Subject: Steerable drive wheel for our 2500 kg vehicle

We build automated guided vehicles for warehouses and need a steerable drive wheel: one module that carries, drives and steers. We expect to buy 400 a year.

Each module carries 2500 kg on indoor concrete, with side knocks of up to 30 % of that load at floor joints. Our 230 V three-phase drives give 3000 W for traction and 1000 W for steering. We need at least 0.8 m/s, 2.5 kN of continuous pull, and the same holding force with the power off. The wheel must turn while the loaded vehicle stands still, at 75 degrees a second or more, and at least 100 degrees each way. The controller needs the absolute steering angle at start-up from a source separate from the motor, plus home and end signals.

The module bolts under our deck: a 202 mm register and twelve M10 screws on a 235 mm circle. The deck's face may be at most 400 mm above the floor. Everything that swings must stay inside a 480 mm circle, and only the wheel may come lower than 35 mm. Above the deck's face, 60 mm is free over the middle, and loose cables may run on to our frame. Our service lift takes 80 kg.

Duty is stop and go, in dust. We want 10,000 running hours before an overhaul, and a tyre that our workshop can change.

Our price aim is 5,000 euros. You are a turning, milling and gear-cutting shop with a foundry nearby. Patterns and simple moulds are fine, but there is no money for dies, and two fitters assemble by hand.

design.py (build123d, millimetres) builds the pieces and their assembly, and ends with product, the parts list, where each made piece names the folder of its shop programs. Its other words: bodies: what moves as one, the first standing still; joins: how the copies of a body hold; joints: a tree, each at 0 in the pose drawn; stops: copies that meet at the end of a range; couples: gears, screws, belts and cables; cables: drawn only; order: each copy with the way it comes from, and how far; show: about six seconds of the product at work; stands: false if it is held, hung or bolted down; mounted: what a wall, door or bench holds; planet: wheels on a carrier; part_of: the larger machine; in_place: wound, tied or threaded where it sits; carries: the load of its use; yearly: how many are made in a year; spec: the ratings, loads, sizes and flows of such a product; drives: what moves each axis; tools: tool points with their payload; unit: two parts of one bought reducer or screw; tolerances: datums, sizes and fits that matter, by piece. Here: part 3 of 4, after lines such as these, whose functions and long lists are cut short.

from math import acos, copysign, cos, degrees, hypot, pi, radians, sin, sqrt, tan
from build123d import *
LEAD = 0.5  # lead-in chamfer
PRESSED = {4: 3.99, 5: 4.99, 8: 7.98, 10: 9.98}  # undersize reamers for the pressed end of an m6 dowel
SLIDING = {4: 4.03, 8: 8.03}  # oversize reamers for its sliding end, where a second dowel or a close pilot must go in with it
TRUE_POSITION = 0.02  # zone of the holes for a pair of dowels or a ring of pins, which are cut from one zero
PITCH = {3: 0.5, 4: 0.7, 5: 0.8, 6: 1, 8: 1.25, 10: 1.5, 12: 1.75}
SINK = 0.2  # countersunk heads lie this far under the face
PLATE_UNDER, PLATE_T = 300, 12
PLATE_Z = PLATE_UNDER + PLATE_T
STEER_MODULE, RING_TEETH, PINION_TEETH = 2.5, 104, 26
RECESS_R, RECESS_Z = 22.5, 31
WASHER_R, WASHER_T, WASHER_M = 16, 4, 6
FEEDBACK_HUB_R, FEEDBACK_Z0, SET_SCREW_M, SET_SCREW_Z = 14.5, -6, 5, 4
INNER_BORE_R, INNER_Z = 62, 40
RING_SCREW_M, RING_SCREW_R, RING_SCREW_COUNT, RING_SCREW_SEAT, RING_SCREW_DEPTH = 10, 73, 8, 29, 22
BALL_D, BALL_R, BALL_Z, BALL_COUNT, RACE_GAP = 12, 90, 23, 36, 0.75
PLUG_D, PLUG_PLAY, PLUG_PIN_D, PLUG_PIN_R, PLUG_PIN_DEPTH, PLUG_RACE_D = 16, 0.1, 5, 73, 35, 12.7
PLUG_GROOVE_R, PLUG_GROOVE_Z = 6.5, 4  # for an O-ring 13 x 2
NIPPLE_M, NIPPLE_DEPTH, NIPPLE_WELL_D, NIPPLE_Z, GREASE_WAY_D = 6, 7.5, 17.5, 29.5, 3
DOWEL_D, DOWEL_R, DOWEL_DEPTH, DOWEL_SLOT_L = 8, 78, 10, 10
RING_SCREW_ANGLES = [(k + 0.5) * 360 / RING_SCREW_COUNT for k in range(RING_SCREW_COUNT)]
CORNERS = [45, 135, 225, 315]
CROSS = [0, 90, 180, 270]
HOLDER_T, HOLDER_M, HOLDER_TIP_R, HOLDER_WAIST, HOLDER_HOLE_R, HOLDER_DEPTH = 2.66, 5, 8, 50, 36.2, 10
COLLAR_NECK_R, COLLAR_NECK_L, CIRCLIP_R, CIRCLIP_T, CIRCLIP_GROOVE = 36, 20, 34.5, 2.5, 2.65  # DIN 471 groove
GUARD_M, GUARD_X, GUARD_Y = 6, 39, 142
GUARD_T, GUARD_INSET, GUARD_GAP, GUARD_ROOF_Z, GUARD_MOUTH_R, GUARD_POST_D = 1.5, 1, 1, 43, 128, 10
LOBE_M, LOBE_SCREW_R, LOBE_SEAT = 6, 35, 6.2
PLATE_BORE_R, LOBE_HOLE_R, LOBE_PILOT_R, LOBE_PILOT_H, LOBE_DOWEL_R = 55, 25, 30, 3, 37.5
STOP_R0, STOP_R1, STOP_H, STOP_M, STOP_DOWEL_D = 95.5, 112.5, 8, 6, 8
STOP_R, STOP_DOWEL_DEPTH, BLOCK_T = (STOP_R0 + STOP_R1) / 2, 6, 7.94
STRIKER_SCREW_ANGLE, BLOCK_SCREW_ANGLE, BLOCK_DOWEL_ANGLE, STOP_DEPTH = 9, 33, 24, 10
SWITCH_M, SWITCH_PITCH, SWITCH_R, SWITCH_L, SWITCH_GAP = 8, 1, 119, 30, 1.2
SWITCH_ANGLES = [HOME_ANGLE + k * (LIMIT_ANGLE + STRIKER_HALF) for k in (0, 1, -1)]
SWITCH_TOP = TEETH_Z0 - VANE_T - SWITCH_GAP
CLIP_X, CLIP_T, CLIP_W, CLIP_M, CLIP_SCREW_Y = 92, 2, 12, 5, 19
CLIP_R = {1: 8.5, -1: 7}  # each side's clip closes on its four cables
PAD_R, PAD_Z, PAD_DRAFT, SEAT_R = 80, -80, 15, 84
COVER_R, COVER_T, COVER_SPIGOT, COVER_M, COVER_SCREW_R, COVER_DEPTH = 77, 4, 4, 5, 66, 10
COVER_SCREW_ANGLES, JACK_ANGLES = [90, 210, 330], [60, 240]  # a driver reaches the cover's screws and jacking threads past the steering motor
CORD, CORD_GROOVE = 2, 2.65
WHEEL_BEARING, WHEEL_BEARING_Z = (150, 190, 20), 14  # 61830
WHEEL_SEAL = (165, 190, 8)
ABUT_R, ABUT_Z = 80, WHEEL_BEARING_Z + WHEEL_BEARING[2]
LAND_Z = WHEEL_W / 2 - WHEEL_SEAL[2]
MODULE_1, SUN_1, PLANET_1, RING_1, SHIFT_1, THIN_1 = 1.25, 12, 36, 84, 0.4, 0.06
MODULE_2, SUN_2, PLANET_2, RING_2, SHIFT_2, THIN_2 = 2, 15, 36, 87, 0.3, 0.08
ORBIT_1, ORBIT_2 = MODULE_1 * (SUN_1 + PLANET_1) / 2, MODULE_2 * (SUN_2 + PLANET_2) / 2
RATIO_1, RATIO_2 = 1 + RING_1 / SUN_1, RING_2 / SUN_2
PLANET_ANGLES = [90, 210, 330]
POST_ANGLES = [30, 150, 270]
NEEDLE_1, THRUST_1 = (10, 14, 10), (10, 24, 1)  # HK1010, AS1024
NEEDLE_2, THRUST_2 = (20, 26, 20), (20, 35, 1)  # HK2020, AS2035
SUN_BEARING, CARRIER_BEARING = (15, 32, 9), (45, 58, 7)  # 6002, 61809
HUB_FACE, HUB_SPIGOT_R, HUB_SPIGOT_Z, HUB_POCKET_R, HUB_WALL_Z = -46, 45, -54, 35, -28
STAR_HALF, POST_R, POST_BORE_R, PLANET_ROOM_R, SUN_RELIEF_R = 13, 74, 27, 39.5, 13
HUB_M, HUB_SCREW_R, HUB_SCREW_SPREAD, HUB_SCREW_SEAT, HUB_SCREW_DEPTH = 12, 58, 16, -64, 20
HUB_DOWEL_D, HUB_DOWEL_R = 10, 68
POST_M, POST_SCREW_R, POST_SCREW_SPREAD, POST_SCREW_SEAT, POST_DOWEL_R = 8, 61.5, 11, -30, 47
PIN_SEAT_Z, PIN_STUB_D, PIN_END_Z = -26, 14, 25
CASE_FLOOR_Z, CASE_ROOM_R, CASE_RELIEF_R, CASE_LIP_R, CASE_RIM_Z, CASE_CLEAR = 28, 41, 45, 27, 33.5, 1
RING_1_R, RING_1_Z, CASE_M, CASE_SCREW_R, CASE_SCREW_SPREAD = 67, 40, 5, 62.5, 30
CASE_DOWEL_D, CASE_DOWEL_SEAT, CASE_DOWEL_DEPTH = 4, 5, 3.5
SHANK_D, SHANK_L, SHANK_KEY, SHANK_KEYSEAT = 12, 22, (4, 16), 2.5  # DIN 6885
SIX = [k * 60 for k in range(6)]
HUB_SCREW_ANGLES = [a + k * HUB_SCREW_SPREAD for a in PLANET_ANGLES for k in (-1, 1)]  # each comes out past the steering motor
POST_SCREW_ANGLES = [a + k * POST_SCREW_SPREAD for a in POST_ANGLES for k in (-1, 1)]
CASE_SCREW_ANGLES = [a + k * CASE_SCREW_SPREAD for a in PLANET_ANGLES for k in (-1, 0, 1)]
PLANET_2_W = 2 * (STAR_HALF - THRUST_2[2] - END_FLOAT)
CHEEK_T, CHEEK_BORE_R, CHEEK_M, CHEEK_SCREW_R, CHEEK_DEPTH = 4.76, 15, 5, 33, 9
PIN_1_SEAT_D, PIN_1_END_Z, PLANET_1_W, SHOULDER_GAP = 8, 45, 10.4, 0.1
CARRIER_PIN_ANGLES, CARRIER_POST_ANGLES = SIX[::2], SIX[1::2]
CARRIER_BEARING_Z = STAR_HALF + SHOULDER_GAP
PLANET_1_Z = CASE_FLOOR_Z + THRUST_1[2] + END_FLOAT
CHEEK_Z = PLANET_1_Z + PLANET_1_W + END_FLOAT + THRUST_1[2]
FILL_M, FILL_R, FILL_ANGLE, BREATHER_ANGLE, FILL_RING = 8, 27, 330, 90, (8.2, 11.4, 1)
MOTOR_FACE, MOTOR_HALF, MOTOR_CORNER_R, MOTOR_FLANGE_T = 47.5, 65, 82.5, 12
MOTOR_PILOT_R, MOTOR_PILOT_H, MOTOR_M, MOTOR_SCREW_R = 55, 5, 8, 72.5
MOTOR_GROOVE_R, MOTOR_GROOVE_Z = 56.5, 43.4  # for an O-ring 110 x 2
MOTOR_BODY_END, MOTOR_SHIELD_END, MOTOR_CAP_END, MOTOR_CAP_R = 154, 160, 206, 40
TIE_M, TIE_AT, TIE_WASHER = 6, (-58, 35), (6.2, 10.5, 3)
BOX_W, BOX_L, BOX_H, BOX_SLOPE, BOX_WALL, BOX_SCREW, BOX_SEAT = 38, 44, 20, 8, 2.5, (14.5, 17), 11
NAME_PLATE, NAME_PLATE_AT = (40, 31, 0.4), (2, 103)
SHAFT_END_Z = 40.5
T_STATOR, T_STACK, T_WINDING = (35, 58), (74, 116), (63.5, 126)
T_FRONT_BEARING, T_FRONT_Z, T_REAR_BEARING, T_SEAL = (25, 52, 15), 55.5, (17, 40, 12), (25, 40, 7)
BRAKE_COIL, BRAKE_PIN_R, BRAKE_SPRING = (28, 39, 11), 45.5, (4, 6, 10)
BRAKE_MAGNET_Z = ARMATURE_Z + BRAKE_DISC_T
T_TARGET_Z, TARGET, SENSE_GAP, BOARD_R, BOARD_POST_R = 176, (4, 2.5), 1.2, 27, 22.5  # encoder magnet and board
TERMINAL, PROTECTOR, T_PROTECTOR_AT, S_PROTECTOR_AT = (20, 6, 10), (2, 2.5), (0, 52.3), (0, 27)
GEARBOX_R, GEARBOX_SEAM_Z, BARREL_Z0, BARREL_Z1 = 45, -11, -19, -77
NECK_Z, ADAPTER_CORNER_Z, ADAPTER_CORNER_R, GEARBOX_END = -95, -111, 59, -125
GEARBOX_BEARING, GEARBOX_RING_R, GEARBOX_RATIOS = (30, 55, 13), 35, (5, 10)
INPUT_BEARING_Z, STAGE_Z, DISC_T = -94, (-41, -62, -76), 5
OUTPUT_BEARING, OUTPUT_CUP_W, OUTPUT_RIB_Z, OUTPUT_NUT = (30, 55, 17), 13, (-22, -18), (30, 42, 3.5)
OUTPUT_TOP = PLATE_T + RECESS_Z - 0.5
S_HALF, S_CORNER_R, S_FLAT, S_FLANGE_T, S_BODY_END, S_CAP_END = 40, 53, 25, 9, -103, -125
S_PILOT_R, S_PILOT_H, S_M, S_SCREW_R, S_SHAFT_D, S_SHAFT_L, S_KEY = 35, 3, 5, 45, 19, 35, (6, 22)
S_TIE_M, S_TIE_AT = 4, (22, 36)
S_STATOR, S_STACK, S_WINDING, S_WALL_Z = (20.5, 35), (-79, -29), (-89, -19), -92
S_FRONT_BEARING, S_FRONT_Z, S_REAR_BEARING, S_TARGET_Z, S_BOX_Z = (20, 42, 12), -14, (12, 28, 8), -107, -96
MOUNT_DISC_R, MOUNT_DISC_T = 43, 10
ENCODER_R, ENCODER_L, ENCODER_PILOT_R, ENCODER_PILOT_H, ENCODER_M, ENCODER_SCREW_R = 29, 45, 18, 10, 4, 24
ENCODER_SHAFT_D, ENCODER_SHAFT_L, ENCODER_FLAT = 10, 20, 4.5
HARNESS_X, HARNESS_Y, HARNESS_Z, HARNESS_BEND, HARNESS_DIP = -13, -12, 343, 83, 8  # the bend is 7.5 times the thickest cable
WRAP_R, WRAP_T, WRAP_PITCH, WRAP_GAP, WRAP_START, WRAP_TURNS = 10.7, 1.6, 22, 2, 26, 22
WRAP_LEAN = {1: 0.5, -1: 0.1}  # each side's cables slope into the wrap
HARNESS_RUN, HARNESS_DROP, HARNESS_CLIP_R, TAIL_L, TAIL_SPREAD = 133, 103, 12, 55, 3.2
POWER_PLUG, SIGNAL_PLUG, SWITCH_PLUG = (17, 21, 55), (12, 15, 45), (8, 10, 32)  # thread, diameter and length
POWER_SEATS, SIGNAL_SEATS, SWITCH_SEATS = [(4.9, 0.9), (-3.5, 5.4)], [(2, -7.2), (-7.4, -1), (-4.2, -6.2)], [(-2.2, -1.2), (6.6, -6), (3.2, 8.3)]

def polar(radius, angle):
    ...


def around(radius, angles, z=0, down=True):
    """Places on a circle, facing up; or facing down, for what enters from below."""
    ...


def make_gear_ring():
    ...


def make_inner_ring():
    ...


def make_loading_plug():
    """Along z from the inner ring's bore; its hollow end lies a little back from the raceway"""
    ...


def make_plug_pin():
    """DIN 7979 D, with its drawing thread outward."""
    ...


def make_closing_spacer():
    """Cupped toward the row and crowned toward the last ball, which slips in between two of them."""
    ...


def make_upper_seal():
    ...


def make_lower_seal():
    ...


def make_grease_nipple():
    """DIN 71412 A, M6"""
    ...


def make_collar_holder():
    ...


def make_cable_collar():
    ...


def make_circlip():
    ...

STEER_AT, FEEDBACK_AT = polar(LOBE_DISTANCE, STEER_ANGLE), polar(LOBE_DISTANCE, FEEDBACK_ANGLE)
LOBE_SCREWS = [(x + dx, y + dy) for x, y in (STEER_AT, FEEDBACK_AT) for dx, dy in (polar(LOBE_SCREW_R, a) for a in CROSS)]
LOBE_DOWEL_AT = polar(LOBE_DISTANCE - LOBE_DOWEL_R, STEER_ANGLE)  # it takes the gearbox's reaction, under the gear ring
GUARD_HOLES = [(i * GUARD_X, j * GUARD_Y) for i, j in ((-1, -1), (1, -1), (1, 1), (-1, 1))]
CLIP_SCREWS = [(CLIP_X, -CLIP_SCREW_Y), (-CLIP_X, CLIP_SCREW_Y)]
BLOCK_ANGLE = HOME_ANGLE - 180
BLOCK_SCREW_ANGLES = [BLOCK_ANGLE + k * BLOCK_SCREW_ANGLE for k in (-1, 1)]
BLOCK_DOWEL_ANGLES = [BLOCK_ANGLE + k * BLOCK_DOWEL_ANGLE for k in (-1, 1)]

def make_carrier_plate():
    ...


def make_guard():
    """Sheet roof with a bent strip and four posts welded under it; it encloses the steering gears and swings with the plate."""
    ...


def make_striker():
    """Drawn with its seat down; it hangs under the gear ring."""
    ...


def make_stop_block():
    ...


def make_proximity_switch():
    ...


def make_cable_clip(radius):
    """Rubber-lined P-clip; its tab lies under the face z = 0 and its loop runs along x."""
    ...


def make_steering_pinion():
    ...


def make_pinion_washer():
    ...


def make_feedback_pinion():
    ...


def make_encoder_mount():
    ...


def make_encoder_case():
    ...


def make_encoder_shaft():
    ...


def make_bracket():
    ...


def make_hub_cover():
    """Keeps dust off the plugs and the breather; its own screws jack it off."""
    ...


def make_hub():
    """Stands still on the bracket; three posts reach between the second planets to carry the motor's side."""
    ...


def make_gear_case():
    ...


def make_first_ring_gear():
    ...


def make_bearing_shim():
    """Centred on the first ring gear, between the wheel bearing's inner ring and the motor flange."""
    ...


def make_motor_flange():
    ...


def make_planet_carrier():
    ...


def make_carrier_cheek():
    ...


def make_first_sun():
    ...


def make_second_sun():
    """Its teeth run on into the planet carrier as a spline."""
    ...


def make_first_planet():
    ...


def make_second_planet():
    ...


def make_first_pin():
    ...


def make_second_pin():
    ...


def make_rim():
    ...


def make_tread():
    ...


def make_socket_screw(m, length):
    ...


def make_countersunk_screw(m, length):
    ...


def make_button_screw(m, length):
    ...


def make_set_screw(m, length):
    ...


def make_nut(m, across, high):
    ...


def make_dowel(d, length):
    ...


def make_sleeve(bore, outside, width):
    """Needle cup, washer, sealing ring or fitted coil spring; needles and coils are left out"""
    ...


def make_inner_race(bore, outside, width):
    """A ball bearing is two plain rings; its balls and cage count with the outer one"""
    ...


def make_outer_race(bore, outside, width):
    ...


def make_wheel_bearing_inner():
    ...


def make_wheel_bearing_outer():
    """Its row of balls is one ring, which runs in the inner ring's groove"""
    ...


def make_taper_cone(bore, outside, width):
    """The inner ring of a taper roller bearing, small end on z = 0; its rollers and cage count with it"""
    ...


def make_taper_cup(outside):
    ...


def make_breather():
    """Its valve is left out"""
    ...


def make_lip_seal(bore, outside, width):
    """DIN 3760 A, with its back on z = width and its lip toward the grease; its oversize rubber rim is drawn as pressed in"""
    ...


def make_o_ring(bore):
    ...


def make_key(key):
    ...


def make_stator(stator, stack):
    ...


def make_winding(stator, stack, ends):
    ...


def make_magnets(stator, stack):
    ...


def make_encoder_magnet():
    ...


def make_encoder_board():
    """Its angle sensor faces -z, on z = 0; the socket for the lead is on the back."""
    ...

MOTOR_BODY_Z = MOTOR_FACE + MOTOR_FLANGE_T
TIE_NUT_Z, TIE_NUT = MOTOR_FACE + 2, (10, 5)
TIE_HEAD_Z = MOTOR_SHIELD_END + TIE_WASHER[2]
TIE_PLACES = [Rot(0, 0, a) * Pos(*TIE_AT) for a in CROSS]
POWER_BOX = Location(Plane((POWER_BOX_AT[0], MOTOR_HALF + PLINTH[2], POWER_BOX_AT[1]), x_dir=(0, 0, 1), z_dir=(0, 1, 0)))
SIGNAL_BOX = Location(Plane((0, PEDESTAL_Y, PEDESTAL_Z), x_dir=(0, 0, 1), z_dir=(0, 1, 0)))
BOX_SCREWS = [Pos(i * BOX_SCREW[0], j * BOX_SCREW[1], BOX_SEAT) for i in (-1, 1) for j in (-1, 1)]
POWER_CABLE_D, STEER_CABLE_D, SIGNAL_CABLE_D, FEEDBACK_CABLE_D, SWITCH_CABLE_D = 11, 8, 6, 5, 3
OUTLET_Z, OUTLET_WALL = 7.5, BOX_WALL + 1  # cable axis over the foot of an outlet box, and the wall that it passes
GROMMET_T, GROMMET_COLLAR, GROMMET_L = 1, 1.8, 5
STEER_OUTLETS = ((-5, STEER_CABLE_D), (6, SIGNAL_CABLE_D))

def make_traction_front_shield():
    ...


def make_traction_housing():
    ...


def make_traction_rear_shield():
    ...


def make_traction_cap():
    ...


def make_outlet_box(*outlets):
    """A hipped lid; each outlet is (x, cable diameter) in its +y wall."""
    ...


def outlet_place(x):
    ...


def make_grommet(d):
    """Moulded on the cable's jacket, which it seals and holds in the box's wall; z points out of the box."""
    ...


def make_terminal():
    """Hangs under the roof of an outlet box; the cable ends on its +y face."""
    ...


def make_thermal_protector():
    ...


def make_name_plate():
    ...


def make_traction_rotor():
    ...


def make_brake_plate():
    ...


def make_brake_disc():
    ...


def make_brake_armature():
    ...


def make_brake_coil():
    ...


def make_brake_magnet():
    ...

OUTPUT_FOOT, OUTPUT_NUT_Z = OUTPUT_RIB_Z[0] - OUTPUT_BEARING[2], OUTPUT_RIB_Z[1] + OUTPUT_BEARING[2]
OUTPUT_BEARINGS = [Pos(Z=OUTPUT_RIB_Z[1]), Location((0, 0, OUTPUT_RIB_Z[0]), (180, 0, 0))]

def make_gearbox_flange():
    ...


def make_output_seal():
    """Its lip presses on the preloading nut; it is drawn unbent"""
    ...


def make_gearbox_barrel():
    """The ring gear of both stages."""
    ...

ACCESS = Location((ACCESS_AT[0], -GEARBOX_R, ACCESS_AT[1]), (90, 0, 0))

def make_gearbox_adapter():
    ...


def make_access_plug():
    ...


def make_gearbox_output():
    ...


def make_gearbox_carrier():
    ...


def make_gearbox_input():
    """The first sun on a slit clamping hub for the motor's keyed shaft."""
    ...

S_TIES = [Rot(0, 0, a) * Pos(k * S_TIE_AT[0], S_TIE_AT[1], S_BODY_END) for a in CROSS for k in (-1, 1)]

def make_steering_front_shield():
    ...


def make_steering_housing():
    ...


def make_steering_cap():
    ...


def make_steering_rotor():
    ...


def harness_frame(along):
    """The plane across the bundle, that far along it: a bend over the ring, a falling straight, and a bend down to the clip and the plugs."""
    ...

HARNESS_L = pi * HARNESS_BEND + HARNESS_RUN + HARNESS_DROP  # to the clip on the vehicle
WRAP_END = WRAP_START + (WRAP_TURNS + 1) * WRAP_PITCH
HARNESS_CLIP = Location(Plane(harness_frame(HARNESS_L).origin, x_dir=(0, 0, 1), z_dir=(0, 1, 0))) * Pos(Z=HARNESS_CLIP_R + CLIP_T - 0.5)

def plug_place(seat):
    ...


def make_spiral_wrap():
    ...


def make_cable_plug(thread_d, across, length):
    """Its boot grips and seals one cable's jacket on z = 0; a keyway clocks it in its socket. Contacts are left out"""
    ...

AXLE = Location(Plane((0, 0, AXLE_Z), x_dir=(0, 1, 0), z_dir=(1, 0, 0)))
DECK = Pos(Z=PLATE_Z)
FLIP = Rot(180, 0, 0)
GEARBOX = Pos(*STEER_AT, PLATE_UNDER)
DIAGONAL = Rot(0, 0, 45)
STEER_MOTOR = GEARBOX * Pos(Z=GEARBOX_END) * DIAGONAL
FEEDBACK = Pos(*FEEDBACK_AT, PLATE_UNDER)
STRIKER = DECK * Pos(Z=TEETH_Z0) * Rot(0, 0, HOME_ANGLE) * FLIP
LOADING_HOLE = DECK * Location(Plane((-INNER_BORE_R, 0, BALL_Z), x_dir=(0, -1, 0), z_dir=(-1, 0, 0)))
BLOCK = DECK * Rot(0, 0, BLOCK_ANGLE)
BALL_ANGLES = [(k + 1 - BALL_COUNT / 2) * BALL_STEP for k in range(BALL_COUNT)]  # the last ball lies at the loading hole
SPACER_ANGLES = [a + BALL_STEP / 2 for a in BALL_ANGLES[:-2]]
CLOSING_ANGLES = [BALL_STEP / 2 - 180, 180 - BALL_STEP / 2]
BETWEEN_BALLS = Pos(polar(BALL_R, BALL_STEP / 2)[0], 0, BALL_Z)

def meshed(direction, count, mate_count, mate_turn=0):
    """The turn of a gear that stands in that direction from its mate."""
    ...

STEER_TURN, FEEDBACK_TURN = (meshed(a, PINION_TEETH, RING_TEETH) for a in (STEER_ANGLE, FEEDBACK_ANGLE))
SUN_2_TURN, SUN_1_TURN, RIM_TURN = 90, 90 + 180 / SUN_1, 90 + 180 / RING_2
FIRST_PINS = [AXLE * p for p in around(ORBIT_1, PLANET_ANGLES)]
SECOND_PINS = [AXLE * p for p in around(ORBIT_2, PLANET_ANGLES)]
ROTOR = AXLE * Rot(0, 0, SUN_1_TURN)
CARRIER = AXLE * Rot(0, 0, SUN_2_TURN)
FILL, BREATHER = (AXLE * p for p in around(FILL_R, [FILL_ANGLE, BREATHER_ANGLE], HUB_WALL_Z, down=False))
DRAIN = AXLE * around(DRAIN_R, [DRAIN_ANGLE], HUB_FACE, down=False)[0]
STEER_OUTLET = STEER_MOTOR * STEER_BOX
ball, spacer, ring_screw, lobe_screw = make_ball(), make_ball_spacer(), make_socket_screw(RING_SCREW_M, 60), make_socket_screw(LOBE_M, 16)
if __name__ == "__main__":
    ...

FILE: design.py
    stop_screw, dowel, button_screw, box_screw = make_countersunk_screw(STOP_M, 16), make_dowel(DOWEL_D, 20), make_button_screw(HOLDER_M, 10), make_socket_screw(3, 16)
    first_planet, second_planet, first_pin, second_pin = make_first_planet(), make_second_planet(), make_first_pin(), make_second_pin()
    wheel_seal, encoder_board, encoder_magnet = make_lip_seal(*WHEEL_SEAL), make_encoder_board(), make_encoder_magnet()
    wheel_bearing_places = [AXLE * Pos(Z=z) for z in (-ABUT_Z, WHEEL_BEARING_Z)]
    assembly = Compound(children=[
        DECK * make_gear_ring(),  # Gear ring-1
        DECK * make_inner_ring(),  # Inner ring-1
        *[DECK * Pos(*polar(BALL_R, a), BALL_Z) * ball for a in BALL_ANGLES],  # Ball
        *[DECK * Rot(0, 0, a) * BETWEEN_BALLS * spacer for a in SPACER_ANGLES],  # Ball spacer
        *[DECK * Rot(0, 0, a) * BETWEEN_BALLS * Rot(X=copysign(90, a)) * make_closing_spacer() for a in CLOSING_ANGLES],  # Closing spacer
        LOADING_HOLE * make_loading_plug(),  # Loading plug-1
        LOADING_HOLE * Pos(Z=PLUG_GROOVE_Z + CORD_GROOVE / 2) * make_o_ring(2 * PLUG_GROOVE_R),  # Plug O-ring-1
        DECK * Pos(-PLUG_PIN_R, 0, 0) * make_plug_pin(),  # Plug pin-1
        DECK * Pos(0, -RING_SCREW_R, NIPPLE_Z) * make_grease_nipple(),  # Grease nipple-1
        DECK * make_upper_seal(),  # Upper seal-1
        DECK * make_lower_seal(),  # Lower seal-1
        STRIKER * make_striker(),  # Striker-1
        STRIKER * Pos(STOP_R, 0, -STOP_DOWEL_DEPTH) * make_dowel(STOP_DOWEL_D, 2 * STOP_DOWEL_DEPTH),  # Striker dowel-1
        *[STRIKER * p * stop_screw for p in around(STOP_R, [-STRIKER_SCREW_ANGLE, STRIKER_SCREW_ANGLE], STOP_H - SINK)],  # Striker screw
        *[DECK * p * ring_screw for p in around(RING_SCREW_R, RING_SCREW_ANGLES, RING_SCREW_SEAT)],  # Ring screw
        DECK * Pos(Z=INNER_Z) * make_collar_holder(),  # Collar holder-1
        DECK * Pos(Z=INNER_Z + HOLDER_T) * make_cable_collar(),  # Cable collar-1
        DECK * Pos(Z=INNER_Z - CIRCLIP_T) * make_circlip(),  # Collar circlip-1
        *[DECK * p * button_screw for p in around(RING_SCREW_R, CORNERS, INNER_Z + HOLDER_T)],  # Holder screw
        DECK * make_carrier_plate(),  # Carrier plate-1
        DECK * make_guard(),  # Guard-1
        *[DECK * Pos(*at, GUARD_ROOF_Z + GUARD_T) * make_socket_screw(GUARD_M, 55) for at in GUARD_HOLES],  # Guard screw
        Pos(0, DOWEL_R, PLATE_UNDER - DOWEL_DEPTH) * make_dowel(DOWEL_D, 30),  # Ring dowel-1
        Pos(0, -DOWEL_R, PLATE_UNDER - DOWEL_DEPTH) * dowel,  # Plate dowel-1
        Pos(*LOBE_DOWEL_AT, PLATE_Z) * FLIP * dowel,  # Lobe dowel-1
        BLOCK * make_stop_block(),  # Stop block-1
        *[DECK * p * dowel for p in around(STOP_R, BLOCK_DOWEL_ANGLES, -PLATE_T)],  # Block dowel
        *[DECK * p * stop_screw for p in around(STOP_R, BLOCK_SCREW_ANGLES, BLOCK_T - SINK)],  # Block screw
        *[DECK * p * make_proximity_switch() for p in around(SWITCH_R, SWITCH_ANGLES, SWITCH_TOP)],  # Proximity switch
        *[p * make_nut(SWITCH_M, 13, 4) for p in around(SWITCH_R, SWITCH_ANGLES, PLATE_UNDER - 4)],  # Switch nut
        Pos(CLIP_X, 0, PLATE_UNDER) * make_cable_clip(CLIP_R[1]),  # Traction cable clip-1
        Pos(-CLIP_X, 0, PLATE_UNDER) * Rot(0, 0, 180) * make_cable_clip(CLIP_R[-1]),  # Steering cable clip-1
        *[Pos(*at, PLATE_UNDER - CLIP_T) * FLIP * button_screw for at in CLIP_SCREWS],  # Clip screw
        AXLE * make_bracket(),  # Bracket-1
        AXLE * Pos(Z=PAD_Z) * make_hub_cover(),  # Hub cover-1
        *[AXLE * p * button_screw for p in around(COVER_SCREW_R, COVER_SCREW_ANGLES, PAD_Z - COVER_T, down=False)],  # Cover screw
        AXLE * make_hub(),  # Hub-1
        *[AXLE * p * make_socket_screw(HUB_M, 35) for p in around(HUB_SCREW_R, HUB_SCREW_ANGLES, HUB_SCREW_SEAT, down=False)],  # Hub screw
        AXLE * Pos(0, HUB_DOWEL_R, HUB_FACE - DOWEL_DEPTH) * make_dowel(HUB_DOWEL_D, 20),  # Hub dowel-1
        *[port * make_sleeve(*FILL_RING) for port in (FILL, DRAIN, BREATHER)],  # Sealing ring
        FILL * Pos(Z=FILL_RING[2]) * make_socket_screw(FILL_M, 12),  # Filling plug-1
        DRAIN * Pos(Z=FILL_RING[2]) * make_socket_screw(FILL_M, 12),  # Drain plug-1
        BREATHER * Pos(Z=FILL_RING[2]) * make_breather(),  # Breather-1
        *[AXLE * p * dowel for p in around(POST_DOWEL_R, POST_ANGLES[:2], STAR_HALF - DOWEL_DEPTH)],  # Post dowel
        *[AXLE * p * make_socket_screw(POST_M, 55) for p in around(POST_SCREW_R, POST_SCREW_ANGLES, POST_SCREW_SEAT, down=False)],  # Post screw
        *[p * second_pin for p in SECOND_PINS],  # Second pin
        *[p * Pos(Z=-PLANET_2_W / 2) * meshed(a, PLANET_2, SUN_2, SUN_2_TURN) * second_planet for p, a in zip(SECOND_PINS, PLANET_ANGLES)],  # Second planet
        *[p * Pos(Z=-NEEDLE_2[2] / 2) * make_sleeve(*NEEDLE_2) for p in SECOND_PINS],  # Second needle cup
        *[p * Pos(Z=z) * make_sleeve(*THRUST_2) for z in (-STAR_HALF, STAR_HALF - THRUST_2[2]) for p in SECOND_PINS],  # Second thrust washer
        CARRIER * make_second_sun(),  # Second sun-1
        AXLE * Pos(Z=-STAR_HALF - SUN_BEARING[2]) * make_inner_race(*SUN_BEARING),  # Sun bearing inner-1
        AXLE * Pos(Z=-STAR_HALF - SUN_BEARING[2]) * make_outer_race(*SUN_BEARING),  # Sun bearing outer-1
        *[p * make_wheel_bearing_inner() for p in wheel_bearing_places],  # Wheel bearing inner
        *[p * make_wheel_bearing_outer() for p in wheel_bearing_places],  # Wheel bearing outer
        *[AXLE * side * Pos(Z=LAND_Z) * wheel_seal for side in (FLIP, Location())],  # Wheel seal
        AXLE * Rot(0, 0, RIM_TURN) * make_rim(),  # Rim-1
        AXLE * make_tread(),  # Tread-1
        AXLE * make_gear_case(),  # Gear case-1
        AXLE * Pos(Z=CARRIER_BEARING_Z) * make_inner_race(*CARRIER_BEARING),  # Carrier bearing inner-1
        AXLE * Pos(Z=CARRIER_BEARING_Z) * make_outer_race(*CARRIER_BEARING),  # Carrier bearing outer-1
        CARRIER * make_planet_carrier(),  # Planet carrier-1
        CARRIER * Pos(Z=CHEEK_Z) * make_carrier_cheek(),  # Carrier cheek-1
        *[CARRIER * p * make_countersunk_screw(CHEEK_M, 12) for p in around(CHEEK_SCREW_R, CARRIER_POST_ANGLES, CHEEK_Z + CHEEK_T - SINK)],  # Cheek screw
        *[p * first_pin for p in FIRST_PINS],  # First pin
        *[p * Pos(Z=PLANET_1_Z) * meshed(a, PLANET_1, SUN_1, SUN_1_TURN) * first_planet for p, a in zip(FIRST_PINS, PLANET_ANGLES)],  # First planet
        *[p * Pos(Z=PLANET_1_Z + (PLANET_1_W - NEEDLE_1[2]) / 2) * make_sleeve(*NEEDLE_1) for p in FIRST_PINS],  # First needle cup
        *[p * Pos(Z=z) * make_sleeve(*THRUST_1) for z in (CASE_FLOOR_Z, CHEEK_Z - THRUST_1[2]) for p in FIRST_PINS],  # First thrust washer

        AXLE * make_first_ring_gear(),  # First ring gear-1
        *[AXLE * p * make_dowel(CASE_DOWEL_D, 20) for p in around(CASE_SCREW_R, POST_ANGLES[:2], CASE_FLOOR_Z - CASE_DOWEL_SEAT)],  # Case dowel
        AXLE * Pos(Z=ABUT_Z) * make_bearing_shim(),  # Bearing shim-1
        AXLE * make_motor_flange(),  # Motor flange-1
        *[AXLE * p * make_countersunk_screw(CASE_M, 30) for p in around(CASE_SCREW_R, CASE_SCREW_ANGLES, MOTOR_FACE - SINK)],  # Case screw
        AXLE * Pos(Z=MOTOR_GROOVE_Z + CORD_GROOVE / 2) * make_o_ring(2 * MOTOR_PILOT_R),  # Motor O-ring-1
        ROTOR * make_first_sun(),  # First sun-1
        ROTOR * Pos(SHANK_D / 2 - SHANK_KEYSEAT, 0, SHAFT_END_Z + SHANK_L / 2) * make_key(SHANK_KEY),  # Sun key-1
        *[AXLE * p * make_socket_screw(MOTOR_M, 20) for p in around(MOTOR_SCREW_R, CORNERS, MOTOR_BODY_Z)],  # Traction motor screw
        AXLE * make_traction_front_shield(),  # Traction front shield-1
        AXLE * make_traction_housing(),  # Traction housing-1
        AXLE * make_traction_rear_shield(),  # Traction rear shield-1
        AXLE * make_traction_cap(),  # Traction cap-1
        *[AXLE * p * Pos(Z=TIE_HEAD_Z) * make_socket_screw(TIE_M, TIE_HEAD_Z - TIE_NUT_Z - LEAD) for p in TIE_PLACES],  # Tie bolt
        *[AXLE * p * Pos(Z=MOTOR_SHIELD_END) * make_sleeve(*TIE_WASHER) for p in TIE_PLACES],  # Tie washer
        *[AXLE * p * Pos(Z=TIE_NUT_Z) * make_nut(TIE_M, *TIE_NUT) for p in TIE_PLACES],  # Tie nut
        AXLE * POWER_BOX * make_outlet_box((0, POWER_CABLE_D)),  # Power outlet box-1
        AXLE * SIGNAL_BOX * make_outlet_box((0, SIGNAL_CABLE_D)),  # Signal outlet box-1
        AXLE * POWER_BOX * outlet_place(0) * make_grommet(POWER_CABLE_D),  # Traction power grommet-1
        AXLE * SIGNAL_BOX * outlet_place(0) * make_grommet(SIGNAL_CABLE_D),  # Traction signal grommet-1
        *[AXLE * box * p * box_screw for box in (POWER_BOX, SIGNAL_BOX) for p in BOX_SCREWS],  # Traction box screw
        AXLE * Location((-MOTOR_HALF, *NAME_PLATE_AT), (0, -90, 0)) * make_name_plate(),  # Name plate-1
        *[AXLE * box * make_terminal() for box in (POWER_BOX, SIGNAL_BOX)],  # Traction terminal
        AXLE * Pos(*T_PROTECTOR_AT, T_WINDING[1]) * make_thermal_protector(),  # Traction thermal protector-1
        AXLE * make_stator(T_STATOR, T_STACK),  # Traction stator-1
        AXLE * make_winding(T_STATOR, T_STACK, T_WINDING),  # Traction winding-1
        ROTOR * make_traction_rotor(),  # Traction rotor-1
        AXLE * make_magnets(T_STATOR, T_STACK),  # Traction magnets-1
        AXLE * Pos(Z=MOTOR_FACE) * make_lip_seal(*T_SEAL),  # Traction shaft seal-1
        AXLE * Pos(Z=T_FRONT_Z) * make_inner_race(*T_FRONT_BEARING),  # Traction front bearing inner-1
        AXLE * Pos(Z=T_FRONT_Z) * make_outer_race(*T_FRONT_BEARING),  # Traction front bearing outer-1
        AXLE * Pos(Z=MOTOR_BODY_END) * make_inner_race(*T_REAR_BEARING),  # Traction rear bearing inner-1
        AXLE * Pos(Z=MOTOR_BODY_END) * make_outer_race(*T_REAR_BEARING),  # Traction rear bearing outer-1
        AXLE * make_brake_plate(),  # Brake plate-1
        AXLE * make_brake_disc(),  # Brake disc-1
        AXLE * make_brake_armature(),  # Brake armature-1
        AXLE * make_brake_magnet(),  # Brake magnet-1
        AXLE * make_brake_coil(),  # Brake coil-1
        *[AXLE * p * make_sleeve(*BRAKE_SPRING) for p in around(BRAKE_PIN_R, SIX, BRAKE_MAGNET_Z)],  # Brake spring
        AXLE * Pos(Z=T_TARGET_Z) * encoder_magnet,  # Traction encoder magnet-1
        AXLE * Pos(Z=T_TARGET_Z + TARGET[1] + SENSE_GAP) * encoder_board,  # Traction encoder board-1
        GEARBOX * make_gearbox_flange(),  # Gearbox flange-1
        GEARBOX * make_gearbox_barrel(),  # Gearbox barrel-1
        GEARBOX * DIAGONAL * make_gearbox_adapter(),  # Gearbox adapter-1
        GEARBOX * DIAGONAL * ACCESS * make_access_plug(),  # Gearbox access plug-1
        GEARBOX * STEER_TURN * make_gearbox_output(),  # Gearbox output-1
        GEARBOX * make_gearbox_carrier(),  # Gearbox carrier-1
        GEARBOX * DIAGONAL * make_gearbox_input(),  # Gearbox input-1
        GEARBOX * DIAGONAL * ACCESS * Pos(Z=6 - GEARBOX_R) * lobe_screw,  # Gearbox clamp screw-1
        GEARBOX * Pos(Z=INPUT_BEARING_Z) * make_inner_race(*GEARBOX_BEARING),  # Gearbox bearing inner-1
        GEARBOX * Pos(Z=INPUT_BEARING_Z) * make_outer_race(*GEARBOX_BEARING),  # Gearbox bearing outer-1
        *[GEARBOX * p * make_taper_cone(*OUTPUT_BEARING) for p in OUTPUT_BEARINGS],  # Output bearing inner
        *[GEARBOX * p * make_taper_cup(OUTPUT_BEARING[1]) for p in OUTPUT_BEARINGS],  # Output bearing outer
        GEARBOX * Pos(Z=OUTPUT_NUT_Z) * make_sleeve(*OUTPUT_NUT),  # Output nut-1
        GEARBOX * make_output_seal(),  # Output seal-1
        *[Pos(*at, PLATE_Z - LOBE_SEAT) * lobe_screw for at in LOBE_SCREWS],  # Lobe screw
        Pos(*STEER_AT, PLATE_Z) * STEER_TURN * make_steering_pinion(),  # Steering pinion-1
        Pos(*STEER_AT, PLATE_Z + RECESS_Z) * make_pinion_washer(),  # Pinion washer-1
        Pos(*STEER_AT, PLATE_Z + RECESS_Z + WASHER_T) * stop_screw,  # Pinion screw-1
        STEER_MOTOR * make_steering_front_shield(),  # Steering front shield-1
        STEER_MOTOR * make_steering_housing(),  # Steering housing-1
        STEER_MOTOR * make_steering_cap(),  # Steering cap-1
        *[STEER_MOTOR * p * FLIP * make_socket_screw(S_TIE_M, 12) for p in S_TIES],  # Steering tie bolt
        STEER_OUTLET * make_outlet_box(*STEER_OUTLETS),  # Steering outlet box-1
        STEER_OUTLET * outlet_place(STEER_OUTLETS[0][0]) * make_grommet(STEER_CABLE_D),  # Steering power grommet-1
        STEER_OUTLET * outlet_place(STEER_OUTLETS[1][0]) * make_grommet(SIGNAL_CABLE_D),  # Steering signal grommet-1
        *[STEER_OUTLET * p * box_screw for p in BOX_SCREWS],  # Steering box screw
        STEER_OUTLET * make_terminal(),  # Steering terminal-1
        STEER_MOTOR * Pos(*S_PROTECTOR_AT, S_WINDING[0]) * FLIP * make_thermal_protector(),  # Steering thermal protector-1
        STEER_MOTOR * make_stator(S_STATOR, S_STACK),  # Steering stator-1
        STEER_MOTOR * make_winding(S_STATOR, S_STACK, S_WINDING),  # Steering winding-1
        STEER_MOTOR * make_steering_rotor(),  # Steering rotor-1
        STEER_MOTOR * make_magnets(S_STATOR, S_STACK),  # Steering magnets-1
        STEER_MOTOR * Pos(Z=S_FRONT_Z) * make_inner_race(*S_FRONT_BEARING),  # Steering front bearing inner-1
        STEER_MOTOR * Pos(Z=S_FRONT_Z) * make_outer_race(*S_FRONT_BEARING),  # Steering front bearing outer-1
        STEER_MOTOR * Pos(Z=S_WALL_Z - S_REAR_BEARING[2]) * make_inner_race(*S_REAR_BEARING),  # Steering rear bearing inner-1
        STEER_MOTOR * Pos(Z=S_WALL_Z - S_REAR_BEARING[2]) * make_outer_race(*S_REAR_BEARING),  # Steering rear bearing outer-1
        STEER_MOTOR * Pos(Z=S_TARGET_Z - TARGET[1]) * encoder_magnet,  # Steering encoder magnet-1
        STEER_MOTOR * Pos(Z=S_TARGET_Z - TARGET[1] - SENSE_GAP) * Rot(0, 180, 0) * encoder_board,  # Steering encoder board-1
        *[STEER_MOTOR * p * make_socket_screw(S_M, 16) for p in around(S_SCREW_R, CORNERS, -S_FLANGE_T, down=False)],  # Steering motor screw
        FEEDBACK * make_encoder_mount(),  # Encoder mount-1
        FEEDBACK * Pos(Z=-MOUNT_DISC_T) * make_encoder_case(),  # Encoder case-1
        FEEDBACK * Pos(Z=-MOUNT_DISC_T) * FEEDBACK_TURN * make_encoder_shaft(),  # Encoder shaft-1
        *[FEEDBACK * p * make_countersunk_screw(ENCODER_M, 20) for p in around(ENCODER_SCREW_R, PLANET_ANGLES, LOBE_PILOT_H - SINK)],  # Encoder screw
        Pos(*FEEDBACK_AT, PLATE_Z) * FEEDBACK_TURN * make_feedback_pinion(),  # Feedback pinion-1
        Pos(*FEEDBACK_AT, PLATE_Z) * FEEDBACK_TURN * Location((ENCODER_FLAT + 10, 0, SET_SCREW_Z), (0, 90, 0)) * make_set_screw(SET_SCREW_M, 10),  # Set screw-1
        Location() * make_spiral_wrap(),  # Spiral wrap-1
        HARNESS_CLIP * make_cable_clip(HARNESS_CLIP_R),  # Harness clip-1
        *[plug_place(seat) * make_cable_plug(*POWER_PLUG) for seat in POWER_SEATS],  # Power plug
        *[plug_place(seat) * make_cable_plug(*SIGNAL_PLUG) for seat in SIGNAL_SEATS],  # Signal plug
        *[plug_place(seat) * make_cable_plug(*SWITCH_PLUG) for seat in SWITCH_SEATS],  # Switch plug
    ])

TRACTION_MOTOR = "servo motor 130 frame 230 V 3000 W 9.6 Nm 3000 rpm with encoder, thermal protector, 24 V 14 Nm spring brake and short shaft bored 12 with keyway"
STEERING_MOTOR = "servo motor 80 frame 230 V 1000 W 3.18 Nm 3000 rpm with multi-turn encoder and thermal protector"
STEERING_GEARBOX = "planetary gearbox 90 frame 50:1 180 Nm, 290 Nm peak, for 9 kN on an overhung pinion: taper roller bearings, dowelled steel flange, splined shaft ISO 14 6 x 23 x 28"
FEEDBACK_ENCODER = "multi-turn absolute rotary encoder 58 mm clamping flange 24 V CANopen"
ALLOY, CASE_STEEL, ALUMINIUM, BLACK, SATIN = "alloy steel 42CrMo4", "case-hardening steel 16MnCr5", "aluminium 6061-T6", "blackened steel", "#1c1c1e paint"
RATED_KG = 2500
TRACTION_RATIO = RATIO_1 * RATIO_2
STEERING_RATIO = GEARBOX_RATIOS[0] * GEARBOX_RATIOS[1] * RING_TEETH / PINION_TEETH
STEER_PEAK, WHEEL_PEAK = round(6.4 * STEERING_RATIO * 0.85), round(19.2 * TRACTION_RATIO * 0.92)
X, Y, Z = [1, 0, 0], [0, 1, 0], [0, 0, 1]
BACK_X, DOWN = [-1, 0, 0], [0, 0, -1]


def made(name, material, finish):
    return {name: {"folder": name.lower().replace(" ", "_"), "material": material, "finish": finish}}


def bought(name, sold_as, finish="steel", grams=None, **more):
    return {name: {"bought": sold_as, "finish": finish, **({"grams": grams} if grams else {}), **more}}


def unit(sold_as, *parts):
    """The parts of one bought unit, each as (name, material, finish, grams)."""
    return {name: {"bought": sold_as, "material": material, "finish": finish, "grams": grams} for name, material, finish, grams in parts}


def thread(m, places, depth, male=False, pitch=None):
    return [{"male": male, "d": m, "pitch": pitch or PITCH[m], "from": list(p.position), "to": list((p * Pos(Z=-depth)).position)} for p in places]


def copies(name, count):
    return [f"{name}-{k + 1}" for k in range(count)]


def each(*names):
    """Every copy of these pieces."""
    return [copy for name in names for copy in copies(name, COUNTS.get(name, 1))]


def put(names, way, travel):
    return {"put": each(*names) if isinstance(names, tuple) else each(names) if isinstance(names, str) else names, "from": way, "travel": travel}


def hinge(name, on, place, axis):
    return {"name": name, "type": "hinge", "on": on, "moves": name, "at": list(place.position), "axis": axis}


def close_holes(face, *patterns):
    """Holes that meet pins of another piece, each pattern as (diameter, radius, angles, z); the face and the first two holes are the datums."""
    holes = [(d, [*polar(radius, a), z]) for d, radius, angles, z in patterns for a in angles]
    walls = [[x + d / 2, y, z] for d, (x, y, z) in holes[:2]]
    return {"datums": [list(face), *walls], "features": [{"at": at, "d": d, "size": "H7", "position": TRUE_POSITION} for d, at in holes]}


def loading():
    """Balls and spacers go in through the loading hole and are pushed along the raceway."""
    *row, (_, last) = sorted([*zip(BALL_ANGLES, each("Ball")), *zip(SPACER_ANGLES, each("Ball spacer")), *zip(CLOSING_ANGLES, each("Closing spacer"))])
    way_in = (X, BALL_R - INNER_BORE_R + BALL_D)
    return [*[{**put([copy], *way_in), "turn": {"at": [0, 0, 0], "axis": Z, "angle": 180 - angle}} for angle, copy in row], put([last], *way_in)]


COUNTS = {"Ball": BALL_COUNT, "Ball spacer": BALL_COUNT - 2, "Ring screw": RING_SCREW_COUNT, "Case screw": len(CASE_SCREW_ANGLES),
          **dict.fromkeys(("Closing spacer", "Traction terminal", "Striker screw", "Block dowel", "Block screw", "Clip screw", "Post dowel", "Case dowel", "Wheel bearing inner",
                           "Wheel bearing outer", "Wheel seal", "Output bearing inner", "Output bearing outer", "Power plug"), 2),
          **dict.fromkeys(("Proximity switch", "Switch nut", "Cover screw", "Encoder screw", "Second pin", "Second planet", "Second needle cup", "First pin", "First planet",
                           "First needle cup", "Cheek screw", "Sealing ring", "Signal plug", "Switch plug"), 3),
          **dict.fromkeys(("Holder screw", "Guard screw", "Traction motor screw", "Tie bolt", "Tie washer", "Tie nut", "Steering box screw", "Steering motor screw"), 4),
          **dict.fromkeys(("Hub screw", "Post screw", "First thrust washer", "Second thrust washer", "Brake spring"), 6),
          **dict.fromkeys(("Lobe screw", "Traction box screw", "Steering tie bolt"), 8)}

traction_fixed = unit(
    TRACTION_MOTOR, ("Traction front shield", "aluminium", SATIN, 590), ("Traction housing", "aluminium", SATIN, 970), ("Traction rear shield", "aluminium", SATIN, 230),
    ("Traction cap", "aluminium", SATIN, 160), ("Tie bolt", "steel", "zinc steel", 27), ("Tie nut", "steel", "zinc steel", 2), ("Power outlet box", "PA6", "black plastic", 20),
    ("Signal outlet box", "PA6", "black plastic", 20), ("Traction box screw", "steel", "zinc steel", 1), ("Name plate", "aluminium", "white paint", 1),
    ("Traction stator", "steel", "steel", 1270), ("Traction winding", "copper", "copper", 1200), ("Traction shaft seal", "rubber FKM", "black rubber", 7),
    ("Traction front bearing outer", "steel", "steel", 85), ("Traction rear bearing outer", "steel", "steel", 45), ("Brake plate", "steel", "zinc steel", 160),
    ("Brake armature", "steel", "zinc steel", 200), ("Brake magnet", "steel", "zinc steel", 580), ("Brake coil", "copper", "copper", 140), ("Brake spring", "steel", "steel", 1),
    ("Traction encoder board", "FR4", "green plastic", 10), ("Traction terminal", "brass", "brass", 5), ("Traction thermal protector", "steel", "nickel", 0.2),
    ("Tie washer", "steel", "zinc steel", 1), ("Traction power grommet", "rubber NBR", "black rubber", 1), ("Traction signal grommet", "rubber NBR", "black rubber", 0.5))
traction_turning = unit(
    TRACTION_MOTOR, ("Traction rotor", "steel", "steel", 1300), ("Traction magnets", "steel", "nickel", 200), ("Traction front bearing inner", "steel", "steel", 45),
    ("Traction rear bearing inner", "steel", "steel", 20), ("Brake disc", "phenolic laminate", "brown plastic", 70), ("Traction encoder magnet", "steel", "nickel", 1))
steering_fixed = unit(
    STEERING_MOTOR, ("Steering front shield", "aluminium", SATIN, 180), ("Steering housing", "aluminium", "#2c2c2f paint", 540), ("Steering cap", "aluminium", SATIN, 170),
    ("Steering tie bolt", "steel", "zinc steel", 2), ("Steering outlet box", "PA6", "black plastic", 20), ("Steering box screw", "steel", "zinc steel", 1),
    ("Steering stator", "steel", "steel", 600), ("Steering winding", "copper", "copper", 450), ("Steering front bearing outer", "steel", "steel", 45),
    ("Steering rear bearing outer", "steel", "steel", 15), ("Steering encoder board", "FR4", "green plastic", 10), ("Steering terminal", "brass", "brass", 5),
    ("Steering thermal protector", "steel", "nickel", 0.2), ("Steering power grommet", "rubber NBR", "black rubber", 0.5), ("Steering signal grommet", "rubber NBR", "black rubber", 0.5))
steering_turning = unit(
    STEERING_MOTOR, ("Steering rotor", "steel", "steel", 570), ("Steering magnets", "steel", "nickel", 130), ("Steering front bearing inner", "steel", "steel", 25),
    ("Steering rear bearing inner", "steel", "steel", 7), ("Steering encoder magnet", "steel", "nickel", 1))
gearbox = unit(
    STEERING_GEARBOX, ("Gearbox flange", "steel", SATIN, 830), ("Gearbox barrel", "steel", "#b9a283 paint", 1140), ("Gearbox adapter", "aluminium", SATIN, 600),
    ("Gearbox output", "steel", "steel", 740), ("Gearbox carrier", "steel", "steel", 305), ("Gearbox input", "steel", "steel", 265),
    ("Gearbox bearing inner", "steel", "steel", 40), ("Gearbox bearing outer", "steel", "steel", 75), ("Output bearing inner", "steel", "steel", 120),
    ("Output bearing outer", "steel", "steel", 55), ("Output nut", "steel", "steel", 18), ("Output seal", "rubber NBR", "black rubber", 2))
encoder = unit(FEEDBACK_ENCODER, ("Encoder case", "aluminium", "aluminium", 220), ("Encoder shaft", "stainless steel", "stainless steel", 30))
gearbox["Gearbox flange"]["threads"] = thread(LOBE_M, around(LOBE_SCREW_R, CROSS), 12)
gearbox["Gearbox adapter"]["threads"] = thread(S_M, around(S_SCREW_R, CORNERS, GEARBOX_END, down=False), 10)
gearbox["Gearbox output"]["threads"] = thread(WASHER_M, [Pos(Z=OUTPUT_TOP)], 16)
gearbox["Gearbox input"]["threads"] = thread(LOBE_M, [ACCESS * Pos(Z=-GEARBOX_R - 1)], 15)
encoder["Encoder case"]["threads"] = thread(ENCODER_M, around(ENCODER_SCREW_R, PLANET_ANGLES), 9)

pieces = {
    **made("Gear ring", ALLOY, BLACK), **made("Inner ring", ALLOY, BLACK), **made("Loading plug", ALLOY, BLACK), **made("Striker", ALLOY, BLACK),
    **made("Collar holder", "mild steel S235", BLACK), **made("Cable collar", "acetal (POM)", "black plastic"), **made("Carrier plate", "structural steel S355", SATIN), **made("Guard", "mild steel S235", SATIN),
    **made("Stop block", "structural steel S355", BLACK), **made("Bracket", "ductile iron EN-GJS-500-7", SATIN), **made("Hub cover", ALUMINIUM, "black anodised aluminium"), **made("Hub", ALLOY, BLACK),
    **made("Second pin", "bearing steel 100Cr6", "steel"), **made("Second planet", CASE_STEEL, "steel"), **made("Second sun", CASE_STEEL, "steel"), **made("Rim", ALLOY, BLACK),
    **made("Gear case", "steel C45", "steel"), **made("Planet carrier", ALLOY, "steel"), **made("First pin", "bearing steel 100Cr6", "steel"),
    **made("First planet", CASE_STEEL, "steel"), **made("First ring gear", ALLOY, "steel"), **made("Motor flange", "steel C45", BLACK), **made("First sun", CASE_STEEL, "steel"),
    **made("Steering pinion", CASE_STEEL, BLACK), **made("Pinion washer", "stainless steel 303", "stainless steel"), **made("Encoder mount", ALUMINIUM, "black anodised aluminium"),
    **made("Feedback pinion", "steel C45", BLACK),
    **made("Tread", "rubber", "#232325 rubber"),
    **made("Carrier cheek", "structural steel S355", "steel"), **made("Bearing shim", "steel DC01", "steel"),
    **traction_fixed, **traction_turning, **steering_fixed, **steering_turning, **gearbox, **encoder,
    **bought("Ball", "BALL 12"), **bought("Ball spacer", "slewing ring spacer for 12 mm balls", "white plastic", 0.4, material="PA6"),
    **bought("Closing spacer", "slewing ring closing spacer for 12 mm balls", "white plastic", 0.2, material="PA6"),  # a stock spacer with one cup pared off
    **bought("Upper seal", "slewing ring lip seal NBR 197 x 12", "black rubber", 18, material="rubber NBR"),
    **bought("Lower seal", "slewing ring lip seal NBR 169 x 7", "black rubber", 10, material="rubber NBR"),
    **bought("Grease nipple", "grease nipple DIN 71412 A M6", "zinc steel", 3, threads=thread(NIPPLE_M, [Location()], 5.5, male=True)),
    **bought("Collar circlip", "circlip DIN 471 72 x 2.5", BLACK, 22, material="spring steel", flexible=True),
    **bought("Proximity switch", "inductive proximity switch M8 x 1 x 30 2 mm range 24 V NPN normally closed", "nickel", 10,
             threads=thread(SWITCH_M, [Location()], SWITCH_L - 3, male=True, pitch=SWITCH_PITCH)),
    **bought("Switch nut", "ISO4035 M8x1", "zinc steel"),
    **bought("Traction cable clip", "rubber-lined P-clip DIN 3016 17 x 12", "black rubber", 8), **bought("Steering cable clip", "rubber-lined P-clip DIN 3016 14 x 12", "black rubber", 7),
    **unit("ball bearing 61830 C3 150 x 190 x 20", ("Wheel bearing inner", "steel", "steel", 550), ("Wheel bearing outer", "steel", "steel", 850)),
    **unit("ball bearing 61809 45 x 58 x 7", ("Carrier bearing inner", "steel", "steel", 15), ("Carrier bearing outer", "steel", "steel", 25)),
    **bought("Sun bearing inner", "BEARING 6002"), **bought("Sun bearing outer", "BEARING 6002"),
    **bought("Wheel seal", "radial shaft seal DIN 3760 165 x 190 x 8 NBR", "black rubber", 75, material="rubber NBR"),
    **bought("Second needle cup", "drawn cup needle bearing HK2020", grams=23), **bought("First needle cup", "drawn cup needle bearing HK1010", grams=4),
    **bought("Second thrust washer", "thrust washer AS2035", grams=5), **bought("First thrust washer", "thrust washer AS1024", grams=3),
    **bought("Motor O-ring", "ORING 110x2", "black rubber"), **bought("Plug O-ring", "ORING 13x2", "black rubber"),
    **bought("Sealing ring", "copper sealing ring DIN 7603 A 8 x 11.5 x 1", "copper", 0.4, material="copper"),
    **bought("Sun key", "parallel key DIN 6885 A 4 x 4 x 16", grams=2),
    **bought("Breather", "gearbox breather valve M8, opens at 0.05 bar", "brass", 9, material="brass", threads=thread(FILL_M, [Location()], 8, male=True)),
    **bought("Gearbox access plug", "ribbed push-in sealing plug 17 mm", "black plastic", 1, material="LDPE"),
    **bought("Spiral wrap", "spiral cable wrap 22 mm PE", "black plastic", 45, material="HDPE", flexible=True),
    **bought("Harness clip", "rubber-lined P-clip DIN 3016 24 x 12", "black rubber", 10),
    **bought("Power plug", "keyed shielded circular plug M17 3 + PE 630 V 26 A IP67 with cable gland", "nickel", 55),
    **bought("Signal plug", "keyed shielded circular plug M12 8-pole 30 V 2 A IP67, moulded on", "black plastic", 15),
    **bought("Switch plug", "keyed circular plug M8 3-pole 30 V 3 A IP67, moulded on", "black plastic", 5),
    **{name: {"bought": size, "finish": BLACK} for name, size in {
        "Ring screw": "ISO4762 M10x60", "Hub screw": "ISO4762 M12x35", "Post screw": "ISO4762 M8x55", "Traction motor screw": "ISO4762 M8x20", "Lobe screw": "ISO4762 M6x16",
        "Gearbox clamp screw": "ISO4762 M6x16", "Guard screw": "ISO4762 M6x55", "Steering motor screw": "ISO4762 M5x16", "Striker screw": "ISO10642 M6x16", "Block screw": "ISO10642 M6x16", "Case screw": "ISO10642 M5x30", "Encoder screw": "ISO10642 M4x20",
        "Clip screw": "ISO7380 M5x10", "Cover screw": "ISO7380 M5x10", "Filling plug": "ISO4762 M8x12", "Drain plug": "ISO4762 M8x12", "Cheek screw": "ISO10642 M5x12", "Set screw": "ISO4026 M5x10"}.items()},
    **bought("Holder screw", "ISO7380 M5x10", "dark grey steel"), **bought("Pinion screw", "ISO10642 M6x16", "stainless steel"),
    **bought("Striker dowel", "hardened dowel pin DIN 6325 8 m6 x 12", grams=4.6), **bought("Plug pin", "extractable dowel pin DIN 7979 D 5 m6 x 35", grams=5),
    **{name: {"bought": f"ISO2338 {size}"} for name, size in {
        "Ring dowel": "8x30", "Plate dowel": "8x20", "Lobe dowel": "8x20", "Block dowel": "8x20", "Post dowel": "8x20", "Hub dowel": "10x20", "Case dowel": "4x20"}.items()},
}
pieces["Carrier plate"]["threads"] = thread(SWITCH_M, around(SWITCH_R, SWITCH_ANGLES), PLATE_T, pitch=SWITCH_PITCH)

tolerances = {
    "Hub": close_holes((0, -POST_DOWEL_R, STAR_HALF), (NEEDLE_2[0], ORBIT_2, PLANET_ANGLES, (PIN_SEAT_Z - STAR_HALF) / 2),
                       (PRESSED[DOWEL_D], POST_DOWEL_R, POST_ANGLES[:2], STAR_HALF - DOWEL_DEPTH / 2)),
    "Gear case": close_holes((0, -POST_DOWEL_R, STAR_HALF), (SLIDING[DOWEL_D], POST_DOWEL_R, POST_ANGLES[:2], STAR_HALF + DOWEL_DEPTH / 2),
                             (PIN_STUB_D, ORBIT_2, PLANET_ANGLES, (STAR_HALF + PIN_END_Z) / 2),
                             (PRESSED[CASE_DOWEL_D], CASE_SCREW_R, POST_ANGLES[:2], CASE_FLOOR_Z - CASE_DOWEL_SEAT / 2)),
    "First ring gear": close_holes((0, -CASE_SCREW_R, CASE_FLOOR_Z), (SLIDING[CASE_DOWEL_D], CASE_SCREW_R, POST_ANGLES[:2], (CASE_FLOOR_Z + RING_1_Z) / 2)),
    "Motor flange": close_holes((0, -CASE_SCREW_R, RING_1_Z), (SLIDING[CASE_DOWEL_D], CASE_SCREW_R, POST_ANGLES[:2], RING_1_Z + CASE_DOWEL_DEPTH / 2)),
    "Carrier plate": close_holes((*polar(STOP_R, BLOCK_ANGLE), 0), (PRESSED[STOP_DOWEL_D], STOP_R, BLOCK_DOWEL_ANGLES, -PLATE_T / 2)),
    "Stop block": close_holes((STOP_R, 0, 0), (SLIDING[STOP_DOWEL_D], STOP_R, [-BLOCK_DOWEL_ANGLE, BLOCK_DOWEL_ANGLE], BLOCK_T / 2)),
}

plugs = each("Power plug", "Signal plug", "Switch plug")
bodies = {
    "chassis": each("Gear ring", "Upper seal", "Striker", "Striker dowel", "Striker screw", "Spiral wrap", "Harness clip") + plugs,
    "wheel": each("Rim", "Tread", "Wheel bearing outer", "Wheel seal"),
    **{f"second planet {k}": [f"Second planet-{k}", f"Second needle cup-{k}"] for k in (1, 2, 3)},
    "planet carrier": each("Second sun", "Sun bearing inner", "Planet carrier", "Carrier cheek", "Cheek screw", "Carrier bearing inner", "First pin", "First thrust washer"),
    **{f"first planet {k}": [f"First planet-{k}", f"First needle cup-{k}"] for k in (1, 2, 3)},
    "traction rotor": each(*traction_turning, "First sun", "Sun key"),
    "steering pinion": each("Gearbox output", "Output bearing inner", "Output nut", "Steering pinion", "Pinion washer", "Pinion screw"),
    "gearbox carrier": each("Gearbox carrier"),
    "steering rotor": each(*steering_turning, "Gearbox input", "Gearbox clamp screw", "Gearbox bearing inner"),
    "feedback pinion": each("Encoder shaft", "Feedback pinion", "Set screw"),
}
bodies["fork"] = [copy for copy in each(*pieces) if not any(copy in body for body in bodies.values())]


def on_fork(place, way):
    return ["fork", list(place), list(way)]


def lead(d, finish, frame, *points):
    """A lead inside a motor, through (point, direction) in that frame."""
    return {"d": d, "finish": finish, "through": [on_fork((frame * Pos(p)).position, (frame * Pos(way)).position - frame.position) for p, way in points]}


def cable(d, start, side, in_clip, seat, finish="black rubber"):
    """From its start through the clip on one side, along the channel, up the collar, and through the wrap and the harness clip to its own plug."""
    y, z = in_clip[0], PLATE_UNDER - CLIP_R[side] - CLIP_T + 0.5 + in_clip[1]
    inward = (-side, 0, 0)
    first, drop = radians(90 + HARNESS_DIP) * HARNESS_BEND, HARNESS_L - HARNESS_DROP
    stations = [WRAP_START - 4, (WRAP_START + first) / 2, first, first + HARNESS_RUN, (first + HARNESS_RUN + drop) / 2, drop, WRAP_END]
    leans = [Vector(-side * WRAP_LEAN[side], 0, 0), *[Vector()] * len(stations)]
    bundle = [["chassis", list(frame.from_local_coords(seat)), list(frame.z_dir + lean)] for frame, lean in zip(map(harness_frame, stations), leans)]
    return {"d": d, "finish": finish, "through": [
        *[on_fork(*p) for p in start], on_fork((side * (CLIP_X + CLIP_W / 2), y, z), inward), on_fork((side * PLATE_BORE_R, y, z), (-side, 0, 0.2)), *bundle,
        ["chassis", list(plug_place(seat).position), DOWN]]}


def outlet(box, x, way=(0, 1, 0)):
    """On the terminal in an outlet box, and where the cable leaves its grommet."""
    heading = (box * Pos(way)).position - box.position
    return [((box * Pos(x, y, OUTLET_Z)).position, heading) for y in (BOX_L / 4, BOX_L / 2 + GROMMET_L)]


def switch_lead(k, toward):
    """Down from a proximity switch, then level."""
    x, y = polar(SWITCH_R, SWITCH_ANGLES[k])
    end, bend = PLATE_Z + SWITCH_TOP - SWITCH_L, 4 * SWITCH_CABLE_D
    dx, dy = polar(bend, toward)
    return [((x, y, end), DOWN), ((x + dx, y + dy, end - bend), (dx, dy, 0))]
